We bore large foundation piles in towns, on sites where exhaust is banned and nobody may leave a power cable on the ground. We need a crawler rotary drilling rig for this work, 40 a year.

1. Bore holes at least 1.75 m across and 30 m deep. Working height may not exceed 25 m.
2. Give at least 180 kN m at the tool, and turn it at any speed from 7 to 25 rpm.
3. Push the tool down with at least 120 kN, over a stroke of at least 4.5 m.
4. Hoist with at least 160 kN on the main line.
5. Drive the tools we own. They take a 200 mm square with a 50 mm cross pin.
6. Move the drilling axis out and in by at least 1.5 m with the tracks standing still, keeping it plumb. Slew a full circle.
7. Correct the plumb by at least 4 degrees fore and aft and 3 degrees sideways.
8. Work an 8 hour shift between charges. Our site logs show an average draw of 45 kW.
9. Weigh no more than 80 t in working order, press on the ground with no more than 110 kPa on average, and measure no more than 4.7 m over the tracks.
10. Empty the tool with nobody standing near it.
11. Hold every load and stay put if the power stops.
12. Lay the mast down for road transport without a crane holding it.

The maker is a heavy steel fabricator. Its cutting bed takes plate up to 3 m long, and its largest gear hob is module 6.

**Design reasoning**

**What loads the rig**

Three cases govern. Drilling puts up to 200 kN m into the tool, and the same torque back through mast, upper frame and tracks. Hoisting a stuck tool puts twice the line pull on the mast head. A full bucket at full reach loads the boom hardest, until larger luffing cylinders allow more line pull there. I size the drive for 200 kN m and the winch for 200 kN, which leaves margin over the brief once the gear teeth and luffing cylinders can carry it.

**Thirty metres of depth under a 25 m ceiling**

The drilling bar must telescope. With two tubes, a 22.5 m rig reaches 24 m. Each metre of extra mast adds about two metres of depth, so even at 25 m it stops at 29 m. Three tubes reach 9.5 + 2 x 12.9 + 1.8 - 0.2 = 36.9 m at 22.5 m high.

The tubes are S355: 400 x 12, 320 x 14 and 240 x 30 mm. The smallest carries the same torque, hence its thick wall; it is stressed highest, at 200 kN m / 1.86e-3 m³ = 108 MPa in shear. Three 20 x 40 mm ribs on each tube run in notched rings. Ribs with lock notches would pass more thrust, but they need the operator to find and free the lock. I chose plain ribs, where friction passes the thrust, but the limit given in the check rules them out.

**Turning the tool with a module 6 hob**

At the bull gear's 432 mm pitch radius, 200 kN m is 463 kN of tooth force. One pinion would have to take all of it, so two share it. Each has a 30 kN m hydraulic motor with its own planetary reducer. With 144 and 41 teeth the head gives 2 x 30 x 144 / 41 = 211 kN m before losses. The motors' 21 to 105 rpm become 6.0 to 29.9 rpm.

Since the module is capped, I take strength from width: the gear is 199 mm wide and the pinions 180 mm, in case-hardened 16MnCr5. The pinions overhang their bearings and tilt under load, so they are hobbed with a 0.05 degree lead correction.

**Reach without losing plumb**

A single boom would turn the mast as it lowers, and the mast cylinders would have to correct all of it. A boom and a link, both 2450 mm between pins, form a parallelogram instead. Lowering them through 60 degrees moves the mast 1.73 m out without turning it. Two 160 mm cylinders at 32 MPa push 1287 kN together.

The mast pivots on the nose of the triangle frame. Two more cylinders tilt it fore and aft when they move together, and sideways when they move unequally. Steel gibs stop the sideways lean at 4 degrees.

**A mast that takes torque**

A lattice would be lighter, but the guide rails want a continuous backing and the hoses want shelter. I use a closed box, 500 x 600 mm in 12 mm plate. Drilling torque gives a shear flow of 200 / (2 x 0.488 x 0.588) = 348 kN/m. Across a 150 mm side opening that means about 41 MPa.

The hoist rope runs up behind the mast by way of a guide sheave. Its rear leg pulls 1.19 m behind the mast's axis and the front leg 1.24 m ahead, so the two nearly balance in the upper mast.

**Standing on soft ground**

The tracks touch over 4.8 m. At the permitted 80 t, 700 mm shoes would press with 117 kPa; 800 mm shoes give 102 kPa. A 3.4 m gauge makes 4.2 m over the shoes. That is inside the limit, so the track frames are bolted at working width, without spreading rams.

While drilling, the slew brake must hold the torque: 45 kN m x 84 / 17 = 222 kN m.

**A shift without a cable**

Eight hours at 45 kW is 360 kWh. Two 140 kWh batteries fall short, so there are three. They feed one 220 kW hydraulic power unit, which covers 200 kN m at 6 rpm (126 kW). Oil then serves every cylinder and motor.

**Emptying the bucket from the cab**

A hand latch would bring someone under the load. Here the operator hoists the bucket until a striker meets a plate under the rotary head. The latch lever turns 5 degrees and the bottom swings open by up to 70 degrees. Setting the bucket down closes it again.

**Making forty a year**

At this volume, welded plate in jigs suits better than castings. Thin plate is laser-cut, plate to 50 mm plasma-cut and thicker plate flame-cut, in a short list of thicknesses. No plate exceeds 3 m. The bucket shell is therefore rolled in thirds, since half its round is 3016 mm, and the long mast walls are butt-welded. Housings are cut and folded from 3 and 4 mm sheet.

Removable pivot pins are turned from 42CrMo4, induction-hardened and ground. The 100 mm ones run in turned bosses welded into the lugs, the smaller ones in cut or drilled holes. Cutter, teeth and pilot are 450 HB wear steel, preheated for welding.

Tracks, slewing ring, head bearing, winches, cylinders, motors, batteries, power unit, sheaves and swivel are bought as rated units. The counterweight is a welded case filled with 9.4 t of concrete.

**Order of assembly**

1. Weld the centre frame, bolt in the track beams, and build the track frames on them. Add rollers, idlers, drives and chains.
2. Fit the slewing ring and upper frame, then slew drive and winch.
3. Pin on boom, luffing cylinders, link and triangle.
4. Mount power unit, batteries, tank, housings, cab and counterweight.
5. Hang the mast, then slide on the sledge and build up the rotary head.
6. Lower in the nested tubes, fit the mast head, reeve the rope, and pin on the bucket.

**Check against the brief**

1. Bore, depth, height: met, with 1.95 m, 36.9 m and under 22.6 m at any tilt.
2. Torque and speed: speed is met, with 6.0 to 29.9 rpm. The motors give about 204 kN m after losses (estimate), but the gears aren't shown to carry it. Full torque is for low speed: at 25 rpm the 220 kW leave at most 84 kN m. The gear teeth are the weak spot. I estimate 925 MPa at 200 kN m against an endurance limit of 920, and about 830 MPa at the required 180. The first is a miss, the second too close for an estimate. Wider teeth or a third pinion must lower the stress, and root strength must be worked out to ISO 6336 before both loads are tested.
3. Push: the cylinder gives 212 kN over 5.2 m, so the stroke is met. At the tool the push is missed with greased ribs. At 200 kN m the outer ribs carry 200 / 0.21 = 952 kN, which passes 143 kN at a friction of 0.15 but only 95 kN at 0.1. The ribs need lock notches after all; their places along the bar, their depth and the way the operator frees them have to be worked out. The rod is slender too: fully out it shows 5.5 m. With both ends taken as hinged, a 90 mm rod would buckle at 219 kN. That is 1.8 times the required push, but hardly more than the cylinder's own. The rod is therefore 120 mm thick and buckles at 219 x (120 / 90)^4 = 692 kN; the cylinder's pull is 204 kN.
4. Line pull: 200 kN, met for the first 30 degrees of boom travel, or 1.1 m of reach. Missed beyond that, where the boom may carry only the bar and a full bucket. Even that needs an estimated 1252 of the cylinders' 1287 kN. The luffing cylinders must get a larger bore, sized for the required 160 kN at full reach, and the oil tank must be narrowed, since the hoses between them leave no room for thicker barrels. Boom and stability must be worked out for the winch's full 200 kN there.
5. Tool square and pin: met in size, with a 200 mm stub and a 50 mm cross hole. The hole's place, 75 mm from the stub's end, has to be checked against your tools.
6. Reach: met, 1.73 m. Full-circle slewing: missed with the boom lowered more than 43 degrees, because the hose hanger would meet the tracks. The hanger must end higher, clear of them at full reach, and the hose loop's run has to be worked out again.
7. Plumb: met, 5 degrees forward, more than that back, and 4 sideways.
8. Shift: met on rated capacity only, 420 kWh or 9.3 hours; to be tested in the cold. Reserve, ageing and cold may take 14% at most. If the battery maker can't confirm 360 kWh usable at the end of life, larger batteries are needed.
9. Mass, pressure, width: met, with 72 t, 92 kPa and 4.2 m.
10. Emptying: met in principle; sticky clay is to be tested.
11. Power loss: spring brakes hold winches, slew and travel, the head's motors have brakes of their own, and load-holding valves lock the cylinders. To be tested.
12. Transport: the mast's cylinders have the stroke to lay it flat. There they hold at most 1287 x 0.568 = 731 kN m; the mast's moment about its pivot must be worked out against that. The telescopic bar must come out first. Its collar is wider than the head's bore, so it leaves upwards after the mast head is unbolted, and that takes a crane. Those bolts are 21 m up and must be reached from a mobile work platform. Whether you accept a crane for the bar is still to be asked.

The maker's two limits are kept. The pivot pins have no bushes, which keeps the joints simple, but they need fresh grease. Drawing a boom pin to grease it can bring the mast down, so the five long pins of boom, link and triangle each have a grease nipple in the head. A deep-drilled hole leads from it to the two bosses that turn on the pin. The cylinders are bought with nipples in their eyes. The journal on which the mast leans is greased through the hole of its cap bolt, with a nipple on an M20 plug; the gibs hold the mast meanwhile. The thread is then cleaned of grease and the bolt set in fresh threadlocker. The small pins have no nipples: they carry roller bearings, hold the push rod, which doesn't turn, or sit in the bucket, where they can be drawn on the ground. Cost is not worked out. The model doesn't yet have the changes called for above: it still has plain ribs, the overloaded gear teeth, the smaller luffing cylinders, the wide oil tank, and the low hose hanger with its old hose loop.

design.py (build123d, millimetres) builds the pieces and their assembly, and ends with product, the parts list, where each made piece names the folder of its shop programs. Its other words: bodies: what moves as one, the first standing still; joins: how the copies of a body hold; joints: a tree, each at 0 in the pose drawn; stops: copies that meet at the end of a range; loops: pins that close a linkage; couples: gears, screws, belts and cables; followers: pushed along until they touch; springs: their two ends; cables: drawn only; order: each copy with the way it comes from, and how far; show: about six seconds of the product at work; along: threaded on before the wire is fixed; digs: goes into the ground; carries: the load of its use; yearly: how many are made in a year; spec: the ratings, loads, sizes and flows of such a product. Part 1 of 4:

FILE: design.py
"""Electric crawler rotary drilling rig, 200 kN m, 1.95 m bore. The mast is at -x, the cab at -y."""
from functools import cache
from itertools import combinations
from math import acos, atan2, copysign, cos, degrees, dist, radians, sin, sqrt, tan

from build123d import *


# ---------------------------------------------------------------- sizes
SHEET, PANEL, SKIN, WEB, FLANGE, LUG, SLAB, BLOCK = 3, 4, 12, 20, 30, 40, 100, 150  # plate thicknesses
CLEAR, PITCH = {12: 14, 20: 22, 24: 25}, {12: 1.75, 20: 2.5, 24: 3}  # bolt holes and threads
FINE, PLUG_PITCH, SENSOR_PITCH = 18, 1.5, 1  # fine threads, M18
PIN, SMALL_PIN, TOOL_PIN, MAST_PIN, PLAY = 100, 60, 50, 150, 0.3  # pins run greased, without bushes
BOSS_D, BOSS_RIM, BOSS_LIP = 150, 200, 15
SEAT, SMALL_SEAT = BOSS_D + 1, SMALL_PIN + 1  # cut holes for bosses, and for the small pins
WIDE_GAP, NARROW_GAP = 160, 42  # between the lugs of a small pin
ROOT = 0.2  # a cut opening is so much larger than what is welded into it; at fit-up the welder grinds it to a gap of 1
RELIEF = 5  # radius in cut corners that take another piece
PORT_D, DUCT_Z = 150, 1640  # holes for hoses and leads, and their height on the deck

# crawlers
GAUGE, SHOE_W, SHOES = 3400, 800, 57
WHEEL_X, WHEEL_Z, TREAD_R, LINK_H = 2400, 450, 290, 115
TRACK_IN, RAIL_Z, RAIL_T, RAIL_MID, LOW_Z, HIGH_Z = 190, 320, 25, -100, 690, 830
FRAME_Z, NOSE_X, TAIL_X, TAIL_END = RAIL_Z + RAIL_T, -1300, 1250, 2000
ROLLER_R, ROLLER_SEAT, ROLLER_BOLT = 85, 75, (80, 250)  # two of a roller's four bolts
ROLLERS = [540 * (i - 3.5) for i in range(8)]
TOP_ROLLERS, TOP_ROLLER_Z = (-1630, 1500), LOW_Z + RAIL_T + ROLLER_SEAT
YOKE_H, YOKE_PLAY, IDLER_GUIDE, DRIVE_PCR = 140, 1, (40, 30, 600), 230
RECOIL_L, RECOIL_UP, BULKHEAD = 1000, 20, 50  # the recoil spring's foot, from the idler's axle, and the plate behind it
IDLER_BOLTS = [(y, RECOIL_UP) for y in (-50, 50)]
BEAM_X, BEAM_Z, BEAM, BEAM_L, BEAM_OUT = (-720, 700), 605, 350, 1400, GAUGE / 2 + TRACK_IN + WEB
TUNNEL, TUNNEL_WALL, TUNNEL_L, BEAM_PLAY = 400, 22, 2840, 1
TUNNEL_TOP = BEAM_Z + BEAM / 2 + TUNNEL_WALL
BEAM_BOLTS = [(x, y) for x in (-80, 80) for y in (700, 1100)]  # bolted at working width, with no spreading rams

# slewing ring and upper frame
SLEW_X, RING_Z, TURRET_Z, PEDESTAL_R = -130, 1080, 1200, 810
SLEW_MODULE, RING_TEETH, SLEW_TEETH, BACKLASH = 16, 84, 17, 0.4
RING_IN_PCR, RING_OUT_PCR, RING_BOLTS, RING_GAP = 750, 860, 36, 15
SLEW_DRIVE_X, MOTOR_PCR, MOTOR_HOLE = SLEW_MODULE * (RING_TEETH - SLEW_TEETH) / 2, 185, 310
SILL_Z, GIRDER_Z, DECK_Z, SKIRT_H, SKIRT_W = TURRET_Z + LUG, 1700, 1480, 220, 80
FRONT, CAB_FRONT, DECK_JOINT, GIRDER_X, REAR = -1330, -1510, 910, 1600, 3330
DECK_IN, DECK_OUT, FOOT_Y = 570, 1500, 235
DECK_W, DECK_Y = DECK_OUT - DECK_IN, (DECK_OUT + DECK_IN) / 2
CAB_FEET, HOUSING_FEET, TANK_FEET, VALVE_FEET = (-1150, 50), (330, 3200), (-950, -450), (-250, 50)
BAYS, UNIT_FEET = (1050, 2500), (-550, 550)
BAY_FEET = [x + foot for x in BAYS for foot in UNIT_FEET]
EARTH_STUDS, TRANSIT = [(x, s * (DECK_Y + 150)) for x in (1720, 1830) for s in (-1, 1)], (2105, 1980)
MAIN_WINCH, WINCH_X, AUX_WINCH, AUX_Z = (420, 400), 1130, (240, 290), 6080  # flange radius, half width
DRUM, DRUM_R = (WINCH_X, GIRDER_Z + LUG + MAIN_WINCH[0] + 60), 0.73
WEIGHT_L, WEIGHT_W, WEIGHT_H, WEIGHT_R, WEIGHT_Z, WEIGHT_FACE = 1050, 2980, 1490, 200, 1280, 50
WEIGHT_BOLTS, TAIL_LAMP_Z = [(y, z) for y in (-450, -150, 150, 450) for z in (1340, 1830)], DUCT_Z - WEIGHT_Z

# cab and housings, as seen from the side
CAB_Z, CAB_R, GUARD_Z = DECK_Z + SKIN, 120, 3100
CAB = [(CAB_FRONT, CAB_Z), (215, CAB_Z), (130, 2980), (-1400, 2980)]
CAB_DOOR = [(-1420, 1510), (-470, 1510), (-470, 2920), (-1290, 2920), (-1420, 1900)]
DOOR_LIGHT = [(-1290, 1720), (-1060, 1680), (-550, 1810), (-550, 2840), (-1170, 2840), (-1290, 2000)]
REAR_LIGHT = [(-390, 1870), (60, 2010), (10, 2930), (-390, 2930)]
SEAT_X, SEAT_BOLTS = -450, [(x, y) for x in (-200, 200) for y in (-150, 150)]
CAB_DUCT = (CAB[2][1] - DUCT_Z, 0)  # down the back wall
LAMPS, BEACON, MIRROR, COWL, LAMP_STUD = [(-1480, -380), (-1480, 380), (-450, -400)], (60, -380), (-1510, -435), (2290, -1300), 18
HOUSING_X, HOUSING_END, HOUSING_TOP = 260, 3320, 2500
HOUSING_L, HOUSING_H = HOUSING_END - HOUSING_X, HOUSING_TOP - DECK_Z - SHEET
DOOR_EDGES, DOOR_GAP, DOOR_LAP, LATCH_IN, LATCH_Z = (HOUSING_X, 1030, 1635, 2385, HOUSING_END), 10, 20, 120, 1990
DOORS = [(a + DOOR_GAP, b - DOOR_GAP) for a, b in zip(DOOR_EDGES, DOOR_EDGES[1:])]
SWINGS = [(*DOORS[0], 1), (*DOORS[1], 1), (*DOORS[2][::-1], -1), (*DOORS[3][::-1], -1), (-470, -1420, -1)]  # hinge edge, latch edge, hand
LATCHES = [(edge - s * LATCH_IN, z) for (_, edge, s), z in zip(SWINGS, [LATCH_Z] * 4 + [1615])]
HINGE_D, HINGE_Z, BEND_R = 16, (1680, 2320), 6
HINGE_OUT = SHEET + HINGE_D / 2
HINGES = [(edge + s * 0.5, -DECK_OUT - HINGE_OUT) for edge, _, s in SWINGS]
HOOD = [(960, HOUSING_TOP), (960, 2880), (1100, 3140), (2600, 3140), (HOUSING_END, 2800)]
TANK_X, TANK_L, TANK_Z = -1000, 600, DECK_Z + WEB
TANK = [(DECK_IN, 2990), (1330, 2990), (DECK_OUT - PANEL, 2820), (DECK_OUT - PANEL, TANK_Z + PANEL)]
SUCTION, RETURN, FILLER, OIL_PORT = (DECK_Y + 355, DUCT_Z), (DECK_Y, 2050), (TANK_X + TANK_L / 2, 800), 80
LOCKER, LOCKER_W = [(FRONT + 10, DECK_Z), (FRONT + 10, 1900), (-1020, 1900)], 740

# parallelogram and mast pivots, as seen from the side
ARM, ARM_LEAN, REACH = 2450, 15, 60
NOSE, LINK_TOP, BOOM_TOP, TILT_FOOT, TILT_TOP, LUFF_FOOT = (-2320, 5150), (-1595, 3835), (-790, 4520), (-775, 4820), (-2520, 10030), (-650, 1500)
LINK_FOOT, BOOM_FOOT = [(x + ARM * sin(radians(ARM_LEAN)), z - ARM * cos(radians(ARM_LEAN))) for x, z in (LINK_TOP, BOOM_TOP)]
LUFF_ARM, TILT_FORWARD, TILT_BACK, LEAN = 2165, 5, 90, 4  # for transport, with the kelly bar out, the boom goes down and the mast folds flat
LUFF_TOP = (BOOM_FOOT[0] - LUFF_ARM * sin(radians(ARM_LEAN)), BOOM_FOOT[1] + LUFF_ARM * cos(radians(ARM_LEAN)))
ARM_IN, CHEEK_IN, RAM_Y, FORK_IN, EYE_W = 284, 340, 437, 494, 82  # inner faces of the lugs, from the middle
CHEEK_OUT, FORK_OUT = CHEEK_IN + LUG, FORK_IN + LUG
BIG_TIE, TAIL_TIE, SMALL_TIE = (-1680, 4590), (-1120, 4650), (-2050, 4925)
TIES = {BIG_TIE: (320, 14), TAIL_TIE: (220, 25), SMALL_TIE: (114.3, 14)}  # cross tubes of the triangle

# mast
MAST_X, MAST_D, MAST_W = -2850, 500, 600
MAST_FRONT, MAST_BACK = MAST_X - MAST_D / 2, MAST_X + MAST_D / 2
MAST_Z, LOW_JOINT, HIGH_JOINT, HEAD_JOINT = 1920, 3630, 18510, 20990
FOOT_L, MIDDLE_L, TOP_L = LOW_JOINT - FLANGE - MAST_Z, HIGH_JOINT - LOW_JOINT - 2 * FLANGE, HEAD_JOINT - HIGH_JOINT - 2 * FLANGE
LOWER_BAY, BAY, PORT_PITCH, CLOSE_PITCH = 1835, 2680, 670, 578
BAY_Z = [LOW_JOINT + FLANGE + LOWER_BAY + i * BAY for i in range(5)]
MAST_PORTS = [LOW_JOINT + FLANGE + 345 + 2 * CLOSE_PITCH] + [BAY_Z[0] + (i + 0.5) * PORT_PITCH for i in (0, 2)]  # those that hoses use
FACE_Z = [LOW_JOINT + FLANGE + i * MIDDLE_L / 5 for i in range(5)]
CROWD_PORT, CROWD_PORT_Y = 10300, 160  # in the front face, between the rails, where the kelly guide passes clear
JOINT_BOLTS = [(-40 + 110 * i, y) for i in range(4) for y in (-350, 350)]
GUIDE_RAIL, GUIDE_RAIL_Y, PAD_X = (40, 100), 300, MAST_BACK + LUG
CARRIER_W, CARRIER_H, GIB_IN, GIB_OUT, GIB_PITCH = 660, 800, 350, 530, 450
GIB_STOP = CARRIER_H / 2 * cos(radians(LEAN)) + CARRIER_W / 2 * sin(radians(LEAN))
GIB_BOLTS, GIB_STEP = (-290, -200, 200, 290), LUG + 2
EAR_BAR, EAR_BAR_Z = (100, 160), 10250
SENSOR = (2220, -195)  # on the top section's far side, where the kelly guide's claw stops hoist and crowd
SENSOR_AT = (MAST_X + SENSOR[1], MAST_W / 2 - 60, HIGH_JOINT + FLANGE + SENSOR[0])
SHEAVE_R, ROPE = 290, 28
KELLY_X = -4090
FRONT_SHEAVE, REAR_SHEAVE, GUIDE_SHEAVE = (KELLY_X + SHEAVE_R, 22080), (-1950, 21650), (-1370, 14690)
AUX_SHEAVES, AUX_Y = [(-3420, 21960), (-2520, 21560)], -278
ROPE_GUARDS = [(-4160, 21950), (-3760, 22450), (-1950, 22020), (-1580, 21660)]
CROWD_X, CROWD_TOP, CROWD_PIN, CROWD_DOWN, CROWD_UP = -3290, 15660, 5830, 1800, 3400
CROWD_FEET, CROWD_BOLTS = (9785, 15385), [(a, b) for a in (-130, 130) for b in (-130, 130)]

# rotary head: x from the kelly's axis
CASE_R, CASE_BACK, CASE_Z, CASE_H, CASE_LID = 570, 690, 4230, 260, 50
CASE_TOP, CASE_BOLTS = CASE_Z + CASE_H + CASE_LID, [(x, z) for x in (100, 300, 500) for z in (4320, 4430)]
CLAW_Z, RAIL_X, CLAW_BACK = (4265, 5200, 5560), MAST_FRONT - KELLY_X - GUIDE_RAIL[0] / 2, 1080
LINER_W, LINER_IN, LINER_OUT, LINER_LIP, LINER_BOLT, LINER_PLAY = 100, 305, 380, 430, 405, 0.5
LINER_SLOT = (GUIDE_RAIL[0] + 2 * LINER_PLAY, GUIDE_RAIL_Y + GUIDE_RAIL[1] / 2 + LINER_PLAY - LINER_IN)
LINER_HOLES = [(x, LINER_BOLT) for x in (-30, 30)]
LINER_BOLTS = [(RAIL_X + x, s * y) for x, y in LINER_HOLES for s in (-1, 1)]
GEAR_Z, GEAR_PCR, GEAR_BOLTS, BEARING_PCR, BEARING_BOLTS, GEAR_W, PINION_W = CASE_Z + 5, 330, 24, 480, 12, 199, 180
MODULE, PRESSURE_ANGLE, BULL_TEETH, PINION_TEETH = 6, 25, 144, 41  # the largest hob, with wide case-hardened teeth
LEAD_CORRECTION, TOOTH_FILLET = -0.05, 2.2  # the pinions' degrees of helix, against their tilt under drilling torque, and their root radius
PINION_ANGLE, PINION_AT, PINION_Z = 14 * 360 / BULL_TEETH, MODULE * (BULL_TEETH + PINION_TEETH) / 2, CASE_Z + 30
PINIONS = [(PINION_AT * cos(radians(PINION_ANGLE)), s * PINION_AT * sin(radians(PINION_ANGLE))) for s in (-1, 1)]
SPLINE = [(r * cos(radians(a)) - w * sin(radians(a)), r * sin(radians(a)) + w * cos(radians(a)))
          for a in range(0, 360, 36) for r, w in ((55.5, -9), (62, -9), (62, 9), (55.5, 9))]  # ISO 14, 10 x 112 x 125
SLEEVE_D, SLEEVE_Z, SLEEVE_L, SLEEVE_PCR, SLEEVE_BORE, NECK_H = 560, 4060, 700, 250, 456, 160
GEAR_BORE, PLUG_AT = SLEEVE_D + 3, (620, 0)
PRESS_Z, BUFFER_Z, BUFFER_H, BUFFER_PCR, BUFFERS = SLEEVE_Z - BLOCK - FLANGE, SLEEVE_Z + SLEEVE_L + BLOCK, 500, 325, 8

# kelly bar and bucket
KELLY = [(400, 12), (320, 14), (240, 30)]  # tubes: diameter, wall
KELLY_Z, KELLY_L, RIB, RIB_L, RIBS = 1810, 4650, (20, 40), 4400, 3  # 6 m stock is butt-welded to length
COLLAR_Z, TUBE_Z, GUIDE_Z, COLLAR_T, KELLY_PLAY = KELLY_Z + 3 * RIB_L, KELLY_Z + 2 * BLOCK, 15860, 80, 5
KELLY_TOP, SWIVEL_PCR, SWIVEL_H = TUBE_Z + 3 * KELLY_L, 80, 760
STUB, STUB_Z, STUB_TOP, TOOL_PIN_Z, SOCKET, SOCKET_Z = 200, 1360, KELLY_Z - LUG, 1435, 360, 1550  # the 200 mm tool square
BUCKET_R, BUCKET_Z, BUCKET_TOP, CUT_R = 970, 370, 1110, 1000
BOTTOM_PIN, BOTTOM_OPEN, CUTTER_TURN, CUTTER_Z = (850, 450), 70, 50, BUCKET_Z - 2 * LUG - 1
LATCH_PIN, LATCH_TURN, STRIKER_X, STRIKER_TOP, SPRING_L = (-760, 1300), 5, -460, 1700, 130
SPRING, SPRING_FREE, SPRING_COILS = (62, 6), 190, 8  # diameter and wire
STRIKER_D, STUD_H, NOTCH = 114.3, 92, (120, 90)  # the stud in the spring is the latch's stop; the notch drives the bottom
LATCH_AXLE = (KELLY_X + LATCH_PIN[0], 0, LATCH_PIN[1])
TRIP = (STRIKER_X - STRIKER_D / 2 - LATCH_PIN[0]) * sin(radians(LATCH_TURN)) + (STRIKER_TOP - LATCH_PIN[1]) * (1 - cos(radians(LATCH_TURN)))
HOIST, DROP, TELESCOPE = PRESS_Z - STRIKER_TOP + TRIP, COLLAR_Z - BUFFER_Z - BUFFER_H - 2 * FLANGE, COLLAR_Z - TUBE_Z

UPRIGHT, SIDES, BOTH = (Align.CENTER, Align.CENTER, Align.MIN), ("left", "right"), (-1, 1)


# ---------------------------------------------------------------- sketches and features
def polar(r, angle, at=(0, 0)):
    return at[0] + r * cos(radians(angle)), at[1] + r * sin(radians(angle))


def circle_of(r, count, start=0, at=(0, 0)):
    return [polar(r, start + 360 * i / count, at) for i in range(count)]


def heading(a, b):
    return degrees(atan2(b[1] - a[1], b[0] - a[0]))


def swung(point, pivot, angle):
    return polar(dist(point, pivot), heading(pivot, point) + angle, pivot)


def tangents(corners):
    """Start, end and heading of each straight run from one point or circle to the next."""
    circles = [(*c, 0)[:3] for c in corners]
    for a, b in zip(circles, circles[1:]):
        normal = heading(a, b) - degrees(acos((a[2] - b[2]) / dist(a[:2], b[:2])))
        yield polar(a[2], normal, a), polar(b[2], normal, b), normal + 90


def outline(*corners):
    """Anticlockwise round points (x, y) and circles (x, y, r); a negative r is a hollow."""
    runs = list(tangents(corners + corners[:1]))
    with BuildSketch() as sketch:
        with BuildLine():
            for (start, end, way), following in zip(runs, runs[1:] + runs[:1]):
                Line(start, end)
                if dist(end, following[0]) > 1e-6:
                    TangentArc(end, following[0], tangent=polar(1, way))
        make_face()
    return sketch.sketch


def rounded(points, r):
    """The circles that round each corner of a polygon."""
    circles = []
    for a, b, c in zip(points[-1:] + points, points, points[1:] + points[:1]):
        turn = (heading(b, c) - heading(a, b) + 180) % 360 - 180
        hand = 1 if turn > 0 else -1
        circles.append((*polar(hand * r / cos(radians(turn / 2)), heading(a, b) + turn / 2 + 90, b), hand * r))
    return circles


def rect(x0, y0, x1, y1, r=0):
    return outline(*rounded([(x0, y0), (x1, y0), (x1, y1), (x0, y1)], r))


def square(side, r=0, at=(0, 0)):
    return rect(at[0] - side / 2, at[1] - side / 2, at[0] + side / 2, at[1] + side / 2, r)


def sector(inner, outer, start, end):
    with BuildSketch() as sketch:
        with BuildLine():
            arcs = [CenterArc((0, 0), r, start, end - start) for r in (inner, outer)]
            for tip in (0, 1):
                Line(arcs[0] @ tip, arcs[1] @ tip)
        make_face()
    return sketch.sketch


def plate(t, shape, holes={}, cuts=(), blind=None):
    """A flat piece from z = 0 to t. holes: {diameter: centres}; blind: (thread, centres), tapped from the top."""
    with BuildPart() as part:
        with BuildSketch():
            add(shape)
            for cut in cuts:
                add(cut, mode=Mode.SUBTRACT)
            for d, centres in holes.items():
                with Locations(*centres):
                    Circle(d / 2, mode=Mode.SUBTRACT)
        extrude(amount=t)
        if blind:
            with Locations(*[(x, y, t) for x, y in blind[1]]):
                tapped(blind[0])
    return part.part


def tap_sizes(d):
    """Tap drill, thread depth and drilled depth of a blind thread."""
    return {12: (10.2, 20, 28), 20: (17.5, 44, 54), 24: (21, 42, 54)}[d]


def tapped(d):
    core, thread, deep = tap_sizes(d)
    CounterBoreHole(core / 2, d / 2, thread, deep)


def disc(d, t, bore=0, holes={}, **features):
    return plate(t, Circle(d / 2), ({bore: [(0, 0)]} if bore else {}) | holes, **features)


def tube(d, wall, length):
    return disc(d, length, d - 2 * wall)


def bar(w, h, length, wall=0, r=0):
    """Flat bar or, with a wall, hollow section, along z."""
    if wall:
        return plate(length, RectangleRounded(w, h, 2 * wall), cuts=[RectangleRounded(w - 2 * wall, h - 2 * wall, wall)])
    return plate(length, RectangleRounded(w, h, r) if r else Rectangle(w, h))


def turned(*profile, axis=Axis.Z):
    """A profile of (radius, height) about z, or of (length, radius) about x."""
    with BuildPart() as part:
        with BuildSketch(Plane.XZ if axis == Axis.Z else Plane.XY):
            with BuildLine():
                Polyline(*profile, close=True)
            make_face()
        revolve(axis=axis)
    return part.part


def rolled(r, t, angle, height, notch=None):
    """notch: the width and height of a gap in the middle of the lower edge."""
    shell = plate(height, sector(r - t, r, 0, angle))
    if not notch:
        return shell
    half = degrees(notch[0] / (2 * r - t))
    return united(shell, less=[plate(notch[1], sector(r / 2, 2 * r, angle / 2 - half, angle / 2 + half))])


def bent(path, t, r, width):
    """A sheet that lies outside a clockwise path, from z = 0 to width."""
    bends = rounded(path, r)[1:-1]
    first, last = polar(t, heading(*path[:2]) + 90, path[0]), polar(t, heading(*path[-2:]) + 90, path[-1])
    return plate(width, outline(path[0], *bends, path[-1], last, *[(x, y, r + t) for x, y, _ in bends[::-1]], first))


def hoop(d, wall, width, height, r):
    with BuildPart() as part:
        with BuildLine():
            FilletPolyline((0, 0, 0), (0, 0, height), (width, 0, height), (width, 0, 0), radius=r)
        with BuildSketch():
            Circle(d / 2)
            if wall:
                Circle(d / 2 - wall, mode=Mode.SUBTRACT)
        sweep()
    return part.part


def drilled(blank, d, places, depth=None):
    with BuildPart() as part:
        add(blank)
        with Locations(*places):
            Hole(d / 2, depth)
    return part.part


def united(*features, less=()):
    with BuildPart() as part:
        for feature in features:
            add(feature)
        for feature in less:
            add(feature, mode=Mode.SUBTRACT)
    return part.part


def block(x0, x1, y0, y1, z0, z1, r=0):
    return Pos(0, 0, z0) * plate(z1 - z0, rect(x0, y0, x1, y1, r))


def rod(d, z0, z1, x=0, y=0):
    return Pos(x, y, z0) * disc(d, z1 - z0)


def louvres(x, y, columns, rows, pitch, size):
    return [Pos(x + pitch[0] * i, y + pitch[1] * j) * Rectangle(*size) for i in range(columns) for j in range(rows)]


def toothed(teeth, module=MODULE, angle=PRESSURE_ANGLE, tip=1, root=1.25, backlash=BACKLASH):
    """Involute teeth, one of them on +x."""
    pitch = module * teeth / 2
    base, top, bottom = pitch * cos(radians(angle)), pitch + tip * module, pitch - root * module
    involute = lambda r: degrees(sqrt(r * r / base**2 - 1) - acos(base / r))
    half = lambda r: 90 / teeth - degrees(backlash / 2 / pitch) + involute(pitch) - involute(r)
    start = max(base + 0.01, bottom)
    flank = [(r, half(r)) for r in [start + (top - start) * (i / 6) ** 1.5 for i in range(7)]]
    foot = flank[0][1]
    with BuildLine() as tooth:
        for s in (-1, 1):
            Spline(*[polar(r, s * a) for r, a in flank])
            if start > bottom:
                Line(polar(bottom, s * foot), polar(start, s * foot))
        CenterArc((0, 0), top, -half(top), 2 * half(top))
        CenterArc((0, 0), bottom, foot, 360 / teeth - 2 * foot)
    return Face(Wire([Rot(0, 0, 360 * i / teeth) * edge for i in range(teeth) for edge in tooth.edges()]))


# ---------------------------------------------------------------- places
def side(y):
    """A piece drawn as seen from the cab's side, from y toward the viewer."""
    return Location((0, y, 0), (90, 0, 0))


def pair(inner, t, y=0):
    return [side(y - inner), side(y + inner + t)]

def across(x, y=0, z=0):
    return Plane((x, y, z), (0, 1, 0), (1, 0, 0)).location


def on_y(point, y, s):
    return Location((point[0], y, point[1]), (-90 * s, 0, 0))


def on_x(x, y, z, s):
    return Location((x, y, z), (0, 90 * s, 0))


def under(x, y, z):
    return Location((x, y, z), (180, 0, 0))


def aimed(a, b):
    """In the side view: the origin at a, x toward b."""
    return Pos(*a) * Rot(0, 0, heading(a, b))


def spanning(a, b, offset=0):
    """A plate across the rig from a toward b, thick to the left of that way."""
    return side(0) * aimed(a, b) * Location((0, offset, 0), (-90, 0, 0))


def upright(x, y, z, turn=0):
    """A plate whose length stands up."""
    return Location((x, y, z), (0, 0, turn)) * Plane((0, 0, 0), (0, 0, 1), (1, 0, 0)).location

# ---------------------------------------------------------------- bolts, pins and bosses
def bolt(d, length):
    """Class 10.9, set with threadlocker."""
    flats, head = {12: (18, 7.5), 20: (30, 12.5), 24: (36, 15)}[d]
    with BuildPart() as part:
        with BuildSketch():
            RegularPolygon(flats / 2, 6, major_radius=False)
        extrude(amount=head)
        with BuildSketch():
            Circle(d / 2)
        extrude(amount=-length)
    return part.part


def make_bolt_m12x25(): return bolt(12, 25)
def make_bolt_m12x30(): return bolt(12, 30)
def make_bolt_m20x50(): return bolt(20, 50)
def make_bolt_m24x60(): return bolt(24, 60)
def make_bolt_m24x80(): return bolt(24, 80)
def make_bolt_m24x130(): return bolt(24, 130)
def make_bolt_m24x260(): return bolt(24, 260)


PIN_HEAD, PIN_RIM, LEAD_IN, EDGE, END_FLOAT = 15, 20, 3, 1, 0.5
PINS = {"long": (PIN, 2 * (CHEEK_OUT + BOSS_LIP)), "ram": (PIN, FORK_OUT - CHEEK_IN), "fork": (PIN, FORK_OUT - ARM_IN),
        "sheave": (SMALL_PIN, WIDE_GAP + 2 * WEB), "hinge": (SMALL_PIN, NARROW_GAP + 2 * WEB), "bottom": (SMALL_PIN, NARROW_GAP + 2 * LUG),
        "tool": (TOOL_PIN, SOCKET)}  # hole, grip
JOURNAL_L, LONG_LIP = 2 * LUG + BOSS_LIP + 2, RAM_Y - EYE_W / 2 - 1 - ARM_IN - LUG


def pin(d, grip, head=PIN_HEAD):
    """The head bears on z = 0; the far end is tapped for the cap's bolt."""
    length = grip + END_FLOAT
    with BuildPart() as part:
        with BuildSketch():
            Circle((d - PLAY) / 2)
        extrude(amount=-length)
        chamfer(part.edges().sort_by(Axis.Z)[0], LEAD_IN)
        if head:
            Cylinder((d + PIN_RIM) / 2, head, align=UPRIGHT)
            chamfer(part.edges().sort_by(Axis.Z)[-1], LEAD_IN)
        with Locations(under(0, 0, -length)):
            tapped(20)
    return part.part


NIPPLE, NIPPLE_L = 10, 8  # M10x1
GREASE_AT = [PINS["long"][1] / 2 + s * (ARM_IN + (LUG + BOSS_LIP) / 2) for s in BOTH]  # the bosses that turn on a long pin, from its head


def make_long_pin():
    bored = drilled(pin(*PINS["long"]), NIPPLE - 1, [(0, 0, PIN_HEAD)], PIN_HEAD + GREASE_AT[1] + 6)
    return drilled(drilled(bored, NIPPLE, [(0, 0, PIN_HEAD)], NIPPLE_L + 4), 6, [on_x(PIN / 2, 0, -z, 1) for z in GREASE_AT], PIN / 2)


def make_grease_nipple(): return united(rod(NIPPLE, -NIPPLE_L, 0), plate(5, RegularPolygon(5.5, 6, major_radius=False)), rod(6.5, 5, 11))
def make_ram_pin(): return pin(*PINS["ram"])
def make_fork_pin(): return pin(*PINS["fork"])
def make_sheave_pin(): return pin(*PINS["sheave"])
def make_hinge_pin(): return pin(*PINS["hinge"])
def make_bottom_pin(): return pin(*PINS["bottom"])
def make_tool_pin(): return pin(*PINS["tool"])
def make_journal(): return pin(PIN, JOURNAL_L - END_FLOAT, 0)
def make_mast_journal(): return drilled(pin(MAST_PIN, JOURNAL_L - END_FLOAT, 0), 6, [on_x(MAST_PIN / 2, 0, 49 - JOURNAL_L, 1)], MAST_PIN / 2)  # greased through the bolt's hole
def make_journal_cap(): return disc(MAST_PIN + 30, SKIN, CLEAR[20])
def make_pin_cap(): return disc(PIN + 30, SKIN, CLEAR[20])
def make_small_cap(): return disc(SMALL_PIN + PIN_RIM, SKIN, CLEAR[20])


def boss(lip, bore=PIN):
    """A pin's seat, let into a lug up to z = 0 and welded round its rim."""
    with BuildPart() as part:
        Cylinder((BOSS_RIM + bore - PIN) / 2, lip, align=UPRIGHT)
        with BuildSketch():
            Circle((BOSS_D + bore - PIN) / 2)
        extrude(amount=-LUG)
        chamfer(part.edges().sort_by(Axis.Z)[0], LEAD_IN)
        Hole(bore / 2)
        chamfer(part.edges().filter_by(GeomType.CIRCLE).group_by(SortBy.RADIUS)[0], EDGE)
    return part.part


def make_boss(): return boss(BOSS_LIP)
def make_long_boss(): return boss(LONG_LIP)
def make_carrier_boss(): return boss(BOSS_LIP, MAST_PIN)


# ---------------------------------------------------------------- undercarriage
def make_tunnel():
    holes = [on_y((x, TUNNEL_L / 2 + s * y), TUNNEL / 2, 1) for x, y in BEAM_BOLTS for s in (-1, 1)]
    return drilled(bar(TUNNEL, TUNNEL, TUNNEL_L, TUNNEL_WALL), CLEAR[24], holes, 30)


def make_track_beam():
    return drilled(bar(BEAM, BEAM, BEAM_L, 25), 24, [on_y((x, BEAM_OUT - y), BEAM / 2, 1) for x, y in BEAM_BOLTS], 35)


def make_tunnel_collar(): return plate(LUG, square(TUNNEL + 100, 60), cuts=[square(BEAM + BEAM_PLAY, 50)])  # bears the beam both ways
def make_centre_web(): return plate(WEB, rect(BEAM_X[0] + TUNNEL / 2, TUNNEL_TOP - TUNNEL + 50, BEAM_X[1] - TUNNEL / 2, TUNNEL_TOP))
def make_pedestal(): return rolled(PEDESTAL_R, WEB, 180, RING_Z - LUG - TUNNEL_TOP)
def make_ring_seat(): return plate(LUG, sector(700, PEDESTAL_R + 15, 0, 180), {24: ring_bolts(RING_IN_PCR)[:RING_BOLTS // 2]})
def ring_bolts(r): return circle_of(r, RING_BOLTS, 180 / RING_BOLTS)
def roller_bolts(x=0): return [(x + s * ROLLER_BOLT[0], s * ROLLER_BOLT[1]) for s in (-1, 1)]


def make_track_side():
    shape = outline((NOSE_X, FRAME_Z), (TAIL_X, FRAME_Z), (TAIL_X, LOW_Z), (1050, HIGH_Z), (-1130, HIGH_Z), (NOSE_X, LOW_Z))
    return plate(WEB, shape, cuts=[square(BEAM + ROOT, 50, (x, BEAM_Z)) for x in BEAM_X])


def make_track_nose():
    shape = outline((-2540, 280, 110), (-2205, 170), (-2205, FRAME_Z), (NOSE_X, FRAME_Z), (NOSE_X, LOW_Z), (-2540, LOW_Z - 110, 110))
    return plate(WEB, shape, cuts=louvres(-2520, 255, 4, 1, (85, 0), (40, 90)))


def make_drive_plate():
    shape = outline((TAIL_X, FRAME_Z), (TAIL_END + 10, FRAME_Z), (WHEEL_X, WHEEL_Z, 310), (TAIL_END, LOW_Z), (TAIL_X, LOW_Z))
    return plate(LUG, shape, {364: [(WHEEL_X, WHEEL_Z)], CLEAR[24]: circle_of(DRIVE_PCR, 8, 0, (WHEEL_X, WHEEL_Z))})


def make_roller_rail():
    return drilled(bar(120, RAIL_T, 4200), 20, [on_y((20, 2100 + x + ROLLER_BOLT[0]), RAIL_T / 2, 1) for x in ROLLERS])


def make_track_tail(): return plate(WEB, rect(TAIL_X, FRAME_Z, TAIL_END, LOW_Z), cuts=[rect(1330, 440, 1500, 600, 30)])
def make_idler_guide(): return bar(*IDLER_GUIDE)
def make_bulkhead(): return plate(BULKHEAD, rect(-TRACK_IN, FRAME_Z - WHEEL_Z, TRACK_IN, LOW_Z - WHEEL_Z), {CLEAR[24]: IDLER_BOLTS})
def make_track_top(): return plate(WEB, rect(-1130, -230, 1050, 230))
def make_roller_seat(): return plate(RAIL_T, Rectangle(480, 580), {20: roller_bolts()}, [RectangleRounded(220, 270, 20)])
def make_beam_cover(): return plate(WEB, square(BEAM + 60, 30))
def make_chain_guard(): return plate(WEB, outline((-170, 110), (170, 110), (230, FRAME_Z), (-230, FRAME_Z)), {130: [(0, RAIL_Z - ROLLER_SEAT - 10)]})


def make_track_roller():
    wheel = turned((0, -285), (45, -285), (45, -125), (100, -125), (100, -103), (ROLLER_R, -103), (ROLLER_R, 103), (100, 103), (100, 125), (45, 125), (45, 285), (0, 285))
    collars = [block(-w, w, y - 35, y + 35, z, ROLLER_SEAT) for y in (-ROLLER_BOLT[1], ROLLER_BOLT[1]) for w, z in ((50, 0), (110, ROLLER_SEAT - 25))]
    return drilled(united(side(0) * wheel, *collars), CLEAR[20], roller_bolts())


def make_idler():
    return turned((46, -100), (TREAD_R, -100), (TREAD_R, -40), (315, -35), (315, 35), (TREAD_R, 40), (TREAD_R, 100), (46, 100))


def make_idler_yoke():  # the yoke slides between its guides, on the recoil spring
    yoke = plate(YOKE_H, rect(-80, YOKE_PLAY - TRACK_IN, 440, TRACK_IN - YOKE_PLAY), cuts=[rect(-90, -101, 340, 101)])
    unit = united(Pos(0, 0, -YOKE_H / 2) * yoke, side(0) * rod(90, -110, 110), on_x(0, 0, RECOIL_UP, 1) * rod(200, 430, RECOIL_L))
    return drilled(unit, 24, [on_x(RECOIL_L, *p, 1) for p in IDLER_BOLTS], 40)


def make_travel_motor():
    body = turned((0, -400), (150, -400), (180, -370), (180, -TRACK_IN), (270, -TRACK_IN), (270, -150), (100, -150), (100, 100), (120, 100), (120, 140), (0, 140))
    return drilled(body, 24, circle_of(DRIVE_PCR, 8))


def make_sprocket():
    hub = turned((101, -149), (200, -149), (200, -100), (TREAD_R, -100), (TREAD_R, 100), (250, 100), (250, 260), (220, 290), (0, 290), (0, 141), (121, 141), (121, 99), (101, 99))
    star = outline(*[polar(r, 360 / 21 * (i + f)) for i in range(21) for r, f in ((280, 0), (335, 0.3), (335, 0.5), (280, 0.8))])
    return united(hub, Pos(0, 0, -35) * plate(70, star, {500: [(0, 0)]}))


def make_track_chain():
    # two rows of links under triple-grouser shoes, laid round the wheels and closed by a master pin; drawn without pins and bushes
    top = TOP_ROLLER_Z + ROLLER_R - TREAD_R
    loop = lambda h: outline(*[(*p, TREAD_R + h) for p in [(-WHEEL_X, WHEEL_Z), (WHEEL_X, WHEEL_Z), (TOP_ROLLERS[1], top), (TOP_ROLLERS[0], top)]])
    path, links = loop(LINK_H).wire(), plate(55, loop(LINK_H + 5), cuts=[loop(0.1)])
    half = path.length / SHOES / 2 - 5
    ribs = [p for x in (70, 0, -70) for p in ((x + 14, 15), (x + 8, 45), (x - 8, 45), (x - 14, 15))]
    shoe = Pos(0, 0, -SHOE_W / 2) * plate(SHOE_W, outline((-half, 0), (half, 0), (half, 15), *ribs, (-half, 15)))
    steps = [(path.param_at_point((0, WHEEL_Z - TREAD_R - LINK_H)) + i / SHOES) % 1 for i in range(SHOES)]
    shoes = [Pos(path @ u) * Rot(0, 0, heading(tuple(path % u), (0, 0))) * shoe for u in steps]
    return united([Pos(0, 0, 45) * links, Pos(0, 0, -100) * links, *shoes])


def race(r, low, high, middle, gap):
    """One side of a ball race, the row of balls drawn as a ridge."""
    return [(r + gap, low), (r + gap, middle - 18), (r + gap + 18, middle), (r + gap, middle + 18), (r + gap, high)]


def make_slewing_ring_inner():
    ring = plate(90, Circle(794), {CLEAR[24]: ring_bolts(RING_IN_PCR)}, [toothed(RING_TEETH, SLEW_MODULE, 20, 1.25, 0.8, -2 * BACKLASH)])
    return united(ring, turned(*race(794, 30, 80, 55, 0), (790, 80), (790, 30)))


def make_slewing_ring_outer():
    high = TURRET_Z - RING_Z
    return drilled(turned(*race(794, RING_GAP, high, 55, 0.1), (900, high), (900, RING_GAP)), CLEAR[24], ring_bolts(RING_OUT_PCR))


# ---------------------------------------------------------------- upper frame
def make_turret_plate():
    half = lambda points: [p for p in points if p[1] > 0]
    holes = {24: half(ring_bolts(RING_OUT_PCR)), 20: half(motor_bolts((SLEW_DRIVE_X, 0))) + [(0, 150)]}
    return plate(LUG, outline((-1000, 0), (1000, 0), (600, 550, 400), (-600, 550, 400)), holes, [Circle(101), Pos(SLEW_DRIVE_X, 0) * Circle(MOTOR_HOLE / 2)])


def motor_bolts(at=(0, 0)): return circle_of(MOTOR_PCR, 12, 15, at)


def make_cheek():
    shape = outline((FRONT, SILL_Z), (GIRDER_X, SILL_Z), (GIRDER_X, GIRDER_Z), (560, GIRDER_Z), (*BOOM_FOOT, 170), (-500, 1720, -80), (*LUFF_FOOT, 140), (*LINK_FOOT, 150), (FRONT, DECK_Z))
    return plate(LUG, shape, {SEAT: [LINK_FOOT, LUFF_FOOT, BOOM_FOOT]})


def make_girder(): return plate(LUG, outline((GIRDER_X, SILL_Z), (REAR - LUG, SILL_Z), (REAR - LUG, 1900), (2600, GIRDER_Z), (GIRDER_X, GIRDER_Z)))
def make_luff_lug(): return plate(LUG, outline((LUFF_FOOT[0] - 150, SILL_Z), (LUFF_FOOT[0] + 200, SILL_Z), (*LUFF_FOOT, 140)), {SEAT: [LUFF_FOOT]})
def make_winch_seat(): return plate(LUG, Rectangle(1040, 1000), {24: winch_bolts(*MAIN_WINCH)}, [RectangleRounded(640, 480, 80)])
def make_outrigger(): return bar(SKIRT_W, SKIRT_H, DECK_OUT - SKIRT_W - CHEEK_OUT, 6)
def make_cab_bearer(): return bar(SKIRT_W, SKIRT_H, DECK_W - SKIRT_W, 6)
def make_left_skirt(): return bar(SKIRT_W, SKIRT_H, REAR - CAB_FRONT, 6)
def make_right_skirt(): return bar(SKIRT_W, SKIRT_H, REAR - FRONT, 6)
def feet(xs, y=0): return [(x, y + s * FOOT_Y) for x in xs for s in (-1, 1)]


def make_tail_plate():
    wide, top = DECK_OUT - SKIRT_W, DECK_Z - SKIN
    shape = outline((-wide, SILL_Z), (wide, SILL_Z), (wide, top), (520, top), (520, 1900), (-520, 1900), (-520, top), (-wide, top))
    return plate(LUG, shape, {CLEAR[24]: WEIGHT_BOLTS})


def deck(x0, x1, bolts=(), notches=()):
    # the notches let the linkage's pins in and clear the seat's bolts
    return plate(SKIN, rect(x0, -DECK_W / 2, x1, DECK_W / 2), {CLEAR[12]: feet([x for x in (*bolts, *HOUSING_FEET, *BAY_FEET) if x0 < x < x1])}, notches)


def make_cab_deck(): return deck(CAB_FRONT, DECK_JOINT, CAB_FEET, [rect(LINK_FOOT[0] - 90, -360, SEAT_X + 250, DECK_W, 30)])
def make_tank_deck(): return deck(FRONT, DECK_JOINT, TANK_FEET + VALVE_FEET, [rect(LUFF_FOOT[0] - 90, -DECK_W, LUFF_FOOT[0] + 90, -200, 30)])
def make_rear_deck(): return deck(DECK_JOINT, REAR)
def make_step_side(): return plate(SHEET, outline(*rounded([LOCKER[0], (LOCKER[2][0], DECK_Z), LOCKER[2], LOCKER[1]], BEND_R)))
def make_step_skin(): return bent(LOCKER, SHEET, BEND_R, LOCKER_W)


STIRRUP, HANDRAIL = (20, 0, 250, 110, 40), (28, 2, 220, 760, 80)  # diameter, wall, width, height, bend radius


def make_footboard(): return plate(SKIN, outline((-1450, 0), (-1400, -120), (900, -120), (950, 0)), cuts=louvres(-1300, -60, 15, 1, (150, 0), (100, 50)))
def make_stirrup(): return hoop(*STIRRUP)
def make_handrail(): return hoop(*HANDRAIL)
def make_handrail_foot(): return plate(SKIN, rect(0, 0, 300, 180, 20))


# bought power units
def gear_motor(height):
    body = turned((76, 0), (215, 0), (215, 20), (150, 20), (150, height - 330), (110, height - 300), (110, height), (0, height), (0, 141), (91, 141), (91, 99), (76, 99))
    return drilled(body, CLEAR[20], motor_bolts())


def motor_shaft(reach): return united(rod(150, -reach, 100), rod(180, 100, 140))
def make_slew_drive(): return gear_motor(760)
def make_slew_pinion(): return united(motor_shaft(70), Pos(0, 0, -155) * plate(85, toothed(SLEW_TEETH, SLEW_MODULE, 20)))
def make_centre_joint(): return drilled(united(rod(200, -420, 220), block(-50, 50, -180, 180, 0, 20, 20)), CLEAR[20], [(0, -150), (0, 150)])
def winch_bolts(r, w): return [(a * r, b * (w + 50)) for a in (-1, 1) for b in (-1, 1)]


def winch_frame(r, w):
    cheek = plate(LUG, outline((-r - 100, FLANGE), (r + 100, FLANGE), (0, r + 60, r + 20)))
    base = plate(FLANGE, Rectangle(2 * r + 200, 2 * w + 170), {CLEAR[24]: winch_bolts(r, w)})
    axle = on_y((0, r + 60), 0, 1) * united(rod(120, -w, w), rod(r, -w - 60, -w), rod(r, w, w + 130))
    return united(base, *[place * cheek for place in pair(w - LUG, LUG)], axle)


def winch_drum(r, w):
    w -= LUG + 1
    return turned((60.1, -w), (r, -w), (r, 30 - w), (r * DRUM_R, 30 - w), (r * DRUM_R, w - 30), (r, w - 30), (r, w), (60.1, w))


def make_main_winch(): return winch_frame(*MAIN_WINCH)
def make_main_drum(): return winch_drum(*MAIN_WINCH)
def make_auxiliary_winch(): return winch_frame(*AUX_WINCH)
def make_auxiliary_drum(): return winch_drum(*AUX_WINCH)
def footed(unit, xs): return drilled(unit, 12, [under(x, y, 0) for x, y in feet(xs)], 20)
def make_battery(): return footed(block(-600, 600, -350, 350, 0, 900, 30), UNIT_FEET)
def make_valve_block(): return footed(united(block(-300, 100, -300, 300, 0, 40), block(-250, 50, -280, 280, 40, 320)), VALVE_FEET)


def make_power_unit():
    drive = on_x(0, 0, 300, -1) * united(rod(540, -560, 120), rod(320, 120, 560))
    return footed(united(block(-600, 600, -300, 300, 0, 60), drive, block(-50, 560, -220, 220, 500, 780, 20)), UNIT_FEET)


def make_earth_stud(): return turned((0, 0), (15, 0), (15, 14), (5, 14), (5, 30), (0, 30))
def make_grommet(): return turned((68, 0), (68, -SKIN), (PORT_D / 2 - 0.1, -SKIN), (PORT_D / 2 - 0.1, 0), (85, 0), (85, 4), (68, 4))


def make_cable_transit():  # for two 22 mm cables and the bus
    body = united(block(-40, 40, -60, 60, 0, 10, 5), block(-29.8, 29.8, -60, 60, -PANEL, 0))
    return drilled(drilled(body, 22, [(0, -13.2), (0, 13.2)]), 10, [(0, 40)])


# oil tank
def make_sill(): return drilled(bar(60, WEB, DECK_W - 2 * PANEL), 12, [on_y((0, DECK_W / 2 - PANEL + s * FOOT_Y), WEB / 2, 1) for s in (-1, 1)])
def make_tank_floor(): return plate(PANEL, rect(0, 0, TANK_L, DECK_W))
def tank_end(holes={}): return plate(PANEL, outline(*rounded([(DECK_IN + PANEL, TANK[3][1]), *TANK[:0:-1], (DECK_IN + PANEL, TANK[0][1])], BEND_R)), holes)
def make_tank_end(): return tank_end()
def make_tank_port_end(): return tank_end({OIL_PORT: [SUCTION, RETURN]})
def make_tank_socket(): return tube(88.9, 4, 60)
def make_tank_wall(): return plate(PANEL, rect(TANK_X, TANK[3][1], TANK_X + TANK_L, TANK[0][1]))
def make_tank_skin(): return drilled(bent(TANK, PANEL, BEND_R, TANK_L), OIL_PORT, [on_y((FILLER[1], TANK_L / 2), TANK[0][1], 1)], 10)
def make_filler(): return turned((OIL_PORT / 2, 0), (50, 0), (50, 25), (58, 25), (58, 60), (0, 60), (0, 25), (OIL_PORT / 2, 25))


# counterweight
def weight_plan(inset, front):
    x, y, r = WEIGHT_L - WEIGHT_R, WEIGHT_W / 2 - WEIGHT_R, WEIGHT_R - inset
    return outline((front, -y - r), (x, -y, r), (x, y, r), (front, y + r))


def make_weight_lid(): return plate(WEB, weight_plan(0, 0))
def make_weight_face(): return plate(WEIGHT_FACE, rect(WEB - WEIGHT_W / 2, WEIGHT_Z, WEIGHT_W / 2 - WEB, WEIGHT_Z + WEIGHT_H), {24: WEIGHT_BOLTS, CLEAR[20]: [(s * DECK_Y, DUCT_Z) for s in BOTH]})

def make_weight_side(): return plate(WEB, rect(0, 0, WEIGHT_L - WEIGHT_R, WEIGHT_H), {36: [(420, 1410), (790, 1410)]})
def make_weight_back(): return plate(WEB, rect(WEIGHT_R - WEIGHT_W / 2, 0, WEIGHT_W / 2 - WEIGHT_R, WEIGHT_H))
def make_weight_corner(): return drilled(rolled(WEIGHT_R, WEB, 90, WEIGHT_H), 12, [Rot(0, 0, 45) * on_x(WEIGHT_R, 0, TAIL_LAMP_Z, 1)], 30)
def make_lifting_eye(): return plate(FLANGE, outline((-70, 0), (70, 0), (0, 75, 60)), {SMALL_PIN: [(0, 75)]})
def make_tail_lamp(): return united(block(-40, 40, -90, 90, 0, 30, 15), rod(12, -LAMP_STUD, 0))  # its leads leave through the stud


CONDUIT = [(WEIGHT_FACE, DECK_Y), polar(WEIGHT_R - WEB, 45, (WEIGHT_L - WEIGHT_R, WEIGHT_W / 2 - WEIGHT_R))]  # cast in, to a tail lamp


def make_ballast():
    ducts = [Pos(0, 0, TAIL_LAMP_Z) * aimed(*[(x, s * y) for x, y in CONDUIT]) * across(0) * rod(CLEAR[20], -20, dist(*CONDUIT) + 20) for s in BOTH]
    return united(plate(WEIGHT_H, weight_plan(WEB + 1, WEIGHT_FACE)), less=ducts)

# ---------------------------------------------------------------- housings and cab
def door_opening(x0, x1): return rect(x0 + DOOR_LAP, DECK_Z + 50, x1 - DOOR_LAP, HOUSING_TOP - 60, 20)
def door_frame(x0, x1): return plate(PANEL, rect(x0, DECK_Z, x1, DECK_Z + HOUSING_H), cuts=[door_opening(*d) for d in DOORS if x0 < d[0] < x1])
def make_front_door_frame(): return door_frame(HOUSING_X, DOOR_EDGES[2])
def make_rear_door_frame(): return door_frame(DOOR_EDGES[2], HOUSING_END)
def make_housing_wall(): return plate(PANEL, rect(0, 0, HOUSING_L / 2, HOUSING_H), cuts=louvres(315, 500, 7, 1, (150, 0), (60, 600)))
def housing_end(*ys): return plate(SHEET, rect(PANEL - DECK_W / 2, 0, DECK_W / 2 - PANEL, HOUSING_H), {PORT_D: [(y, DUCT_Z - DECK_Z) for y in ys]})
def make_housing_end(): return housing_end(0)
def make_pump_bay_end(): return housing_end(0, SUCTION[0] - DECK_Y)
def make_housing_top(): return plate(SHEET, rect(0, -DECK_W / 2, HOUSING_L / 2, DECK_W / 2))
def make_open_housing_top(): return plate(SHEET, rect(0, -DECK_W / 2, HOUSING_L / 2, DECK_W / 2), cuts=[rect(800, -300, 1400, 300, 50)])
def make_hood_side(): return plate(SHEET, outline(*rounded([HOOD[0], (HOUSING_END, HOUSING_TOP), *HOOD[:0:-1]], BEND_R)), cuts=louvres(1380, 2705, 3, 8, (280, 37), (265, 26)))
def make_roof_cowl(): return drilled(turned((0, 0), (80, 0), (80, 60), (130, 70), (130, 170), (110, 190), (0, 190)), 12, [under(0, 0, 0)], 30)


HOOD_SLOTS = louvres(120, 255, 7, 2, (36, 420), (24, 400))  # on the front, from its foot


def make_hood_skin():
    front = Plane((HOOD[0][0] - SHEET, HOUSING_TOP, 0), (0, 1, 0), (1, 0, 0)).location
    skin = united(bent(HOOD, SHEET, BEND_R, DECK_W), less=[front * plate(SHEET, slot) for slot in HOOD_SLOTS])
    return drilled(skin, CLEAR[12], [on_y((COWL[0], -DECK_IN - COWL[1]), HOOD[2][1] + SHEET, 1)], 10)


def latch_cut(i): return Pos(*LATCHES[i]) * RectangleRounded(131, 101, 15)
def door(i, cuts=()): return plate(SHEET, rect(DOORS[i][0], DECK_Z + 15, DOORS[i][1], HOUSING_TOP - 15, 10), cuts=[latch_cut(i), *cuts])
def make_first_door(): return door(0)
def make_second_door(): return door(1)
def make_third_door(): return door(2)
def make_vented_door(): return door(3, [s for s in louvres(2530, 1620, 5, 6, (165, 155), (70, 115)) if dist(tuple(s.center())[:2], LATCHES[3]) > 130])
def make_cab_door(): return plate(SHEET, outline(*rounded(CAB_DOOR, 40)), cuts=[latch_cut(4), outline(*rounded(DOOR_LIGHT, 60)) - rect(-1400, 2090, -500, 2130)])


def make_latch_pan():
    pan = united(block(-65, 65, -50, 50, -25, 6, 15), block(-73, 73, -58, 58, -SHEET - 2, -SHEET, 20), less=[block(-55, 55, -42, 42, -18, 6, 10)])
    return drilled(pan, 12.2, [(0, 0)])


def make_latch_handle():
    return united(block(-38, 38, -9, 9, -17.8, 4, 6), rod(12, -26, -17), block(-12, 110, -12, 12, -29, -25.2), block(98, 110, -12, 12, -26, -SHEET - PANEL - 0.3))


def make_hinge_foot():
    nose = plate(44, outline((1, 1), (HINGE_OUT, 1), (HINGE_OUT, 8), (8, HINGE_OUT), (1, HINGE_OUT)))
    return united(turned((0, -50), (4, -50), (HINGE_D / 2, -44), (HINGE_D / 2, 0), (0, 0)), rod(10, 0, 35), Pos(0, 0, -44) * nose)


def make_hinge_top():
    r = HINGE_D / 2
    return united(turned((0, 0), (r, 0), (r, 44), (4, 50), (0, 50)), block(1, r, 1, r, 0, 44), less=[rod(10.2, 0, 37)])


def cab_side(cuts):
    corners = rounded(CAB, CAB_R)
    return plate(PANEL, outline(*CAB[:3], corners[3]), cuts=[outline(*rounded(REAR_LIGHT, 30)), *cuts])


def pane(shape): return plate(5, offset(shape, 20))
def make_cab_floor(): return plate(SKIN, rect(CAB_FRONT, -DECK_W / 2, CAB[1][0], DECK_W / 2), {12: feet(CAB_FEET) + [(SEAT_X + x, y) for x, y in SEAT_BOLTS]})
def make_cab_door_side(): return cab_side([offset(outline(*rounded(CAB_DOOR, 40)), -DOOR_LAP)])
def make_cab_inner_side(): return cab_side([outline(*rounded(DOOR_LIGHT, 60))])
def screen(): return rect(70, 60 - DECK_W / 2, dist(CAB[0], SCREEN_TOP) - 40, DECK_W / 2 - 60, 50)
def make_cab_front(): return plate(PANEL, rect(0, -DECK_W / 2, dist(CAB[0], SCREEN_TOP), DECK_W / 2), cuts=[screen()])
def back_light(): return rect(120, -350, 750, 350, 50)
def make_cab_back(): return plate(PANEL, rect(0, -DECK_W / 2, dist(*CAB[1:3]), DECK_W / 2), {PORT_D: [CAB_DUCT]}, [back_light()])


SCREEN_TOP = polar(1290, heading(CAB[0], CAB[3]), CAB[0])
ROOF = [SCREEN_TOP, CAB[3], CAB[2]]


def make_cab_roof(): return bent(ROOF, PANEL, CAB_R, DECK_W)
def make_guard_post(): return tube(48.3, 4, GUARD_Z - CAB[2][1] - PANEL)
def make_roof_guard(): return plate(FLANGE, rect(-1560, -DECK_W / 2, 130, DECK_W / 2, 60), {12: [*LAMPS, BEACON, MIRROR]}, louvres(-1330, 0, 9, 1, (155, 0), (105, 640)))
def make_windscreen(): return pane(screen())
def make_back_glass(): return pane(back_light())
def make_side_glass(): return pane(outline(*rounded(DOOR_LIGHT, 60)))
def make_quarter_glass(): return pane(outline(*rounded(REAR_LIGHT, 30)))
def make_work_lamp(): return united(block(-30, 30, -50, 50, 20, 110, 12), rod(30, 0, 20), rod(12, -LAMP_STUD, 0))
def make_mirror(): return united(rod(12, -LAMP_STUD, 0), rod(20, 0, 200), block(-10, 10, -10, 110, 180, 200), block(-25, 25, 50, 200, 170, 480, 15))
def make_beacon(): return turned((0, -LAMP_STUD), (6, -LAMP_STUD), (6, 0), (20, 0), (20, 100), (45, 110), (40, 200), (0, 210))


def make_seat():
    base = plate(SKIN, RectangleRounded(460, 360, 20), {CLEAR[12]: SEAT_BOLTS})
    chair = side(250) * plate(500, outline(*rounded([(-270, 330), (260, 330), (390, 1120), (280, 1130), (170, 460), (-270, 460)], 35)))
    desks = [part for y in (-305, 305) for part in (block(-330, 200, y - 60, y + 60, 380, 600, 25), rod(40, 600, 760, -270, y))]
    return united(base, block(-150, 150, -110, 110, SKIN, 335), chair, *desks)


# ---------------------------------------------------------------- parallelogram
def make_boom_side():
    shape = outline((0, 0, 160), (1100, -30, 200), (2040, -140), (ARM, 0, 140))
    return plate(LUG, shape, {SEAT: [(0, 0), (LUFF_ARM, 0), (ARM, 0)]})


def make_boom_web(): return plate(WEB, rect(250, -ARM_IN, 2000, ARM_IN))
def make_boom_fork(): return plate(LUG, outline((2040, -140), (2300, -140), (ARM, 0, 125), (LUFF_ARM, 0, 125)), {SEAT: [(LUFF_ARM, 0), (ARM, 0)]})
def make_fork_bridge(): return plate(LUG, rect(2040, -FORK_OUT, 2300, FORK_OUT))
def make_link_side(): return plate(LUG, outline((0, 0, 115), (ARM, 0, 115)), {SEAT: [(0, 0), (ARM, 0)]})
def make_link_web(): return plate(WEB, rect(200, -ARM_IN, ARM - 200, ARM_IN), {110: [(x, 0) for x in (600, 1500, 2000)]})


def make_triangle_side():
    shape = outline((*NOSE, 150), (*LINK_TOP, 150), (-1080, 4070, -290), (*BOOM_TOP, 150), (*TILT_FOOT, 140), (-1400, 5330, -400))
    return plate(LUG, shape, {SEAT: [NOSE, LINK_TOP, BOOM_TOP, TILT_FOOT], **{d + ROOT: [at] for at, (d, _) in TIES.items()}})


def make_triangle_front(): return plate(WEB, rect(380, -CHEEK_IN, 1300, CHEEK_IN))
def make_big_tie(): return tube(*TIES[BIG_TIE], 2 * CHEEK_OUT + 20)
def make_tail_tie(): return tube(*TIES[TAIL_TIE], 2 * FORK_IN)
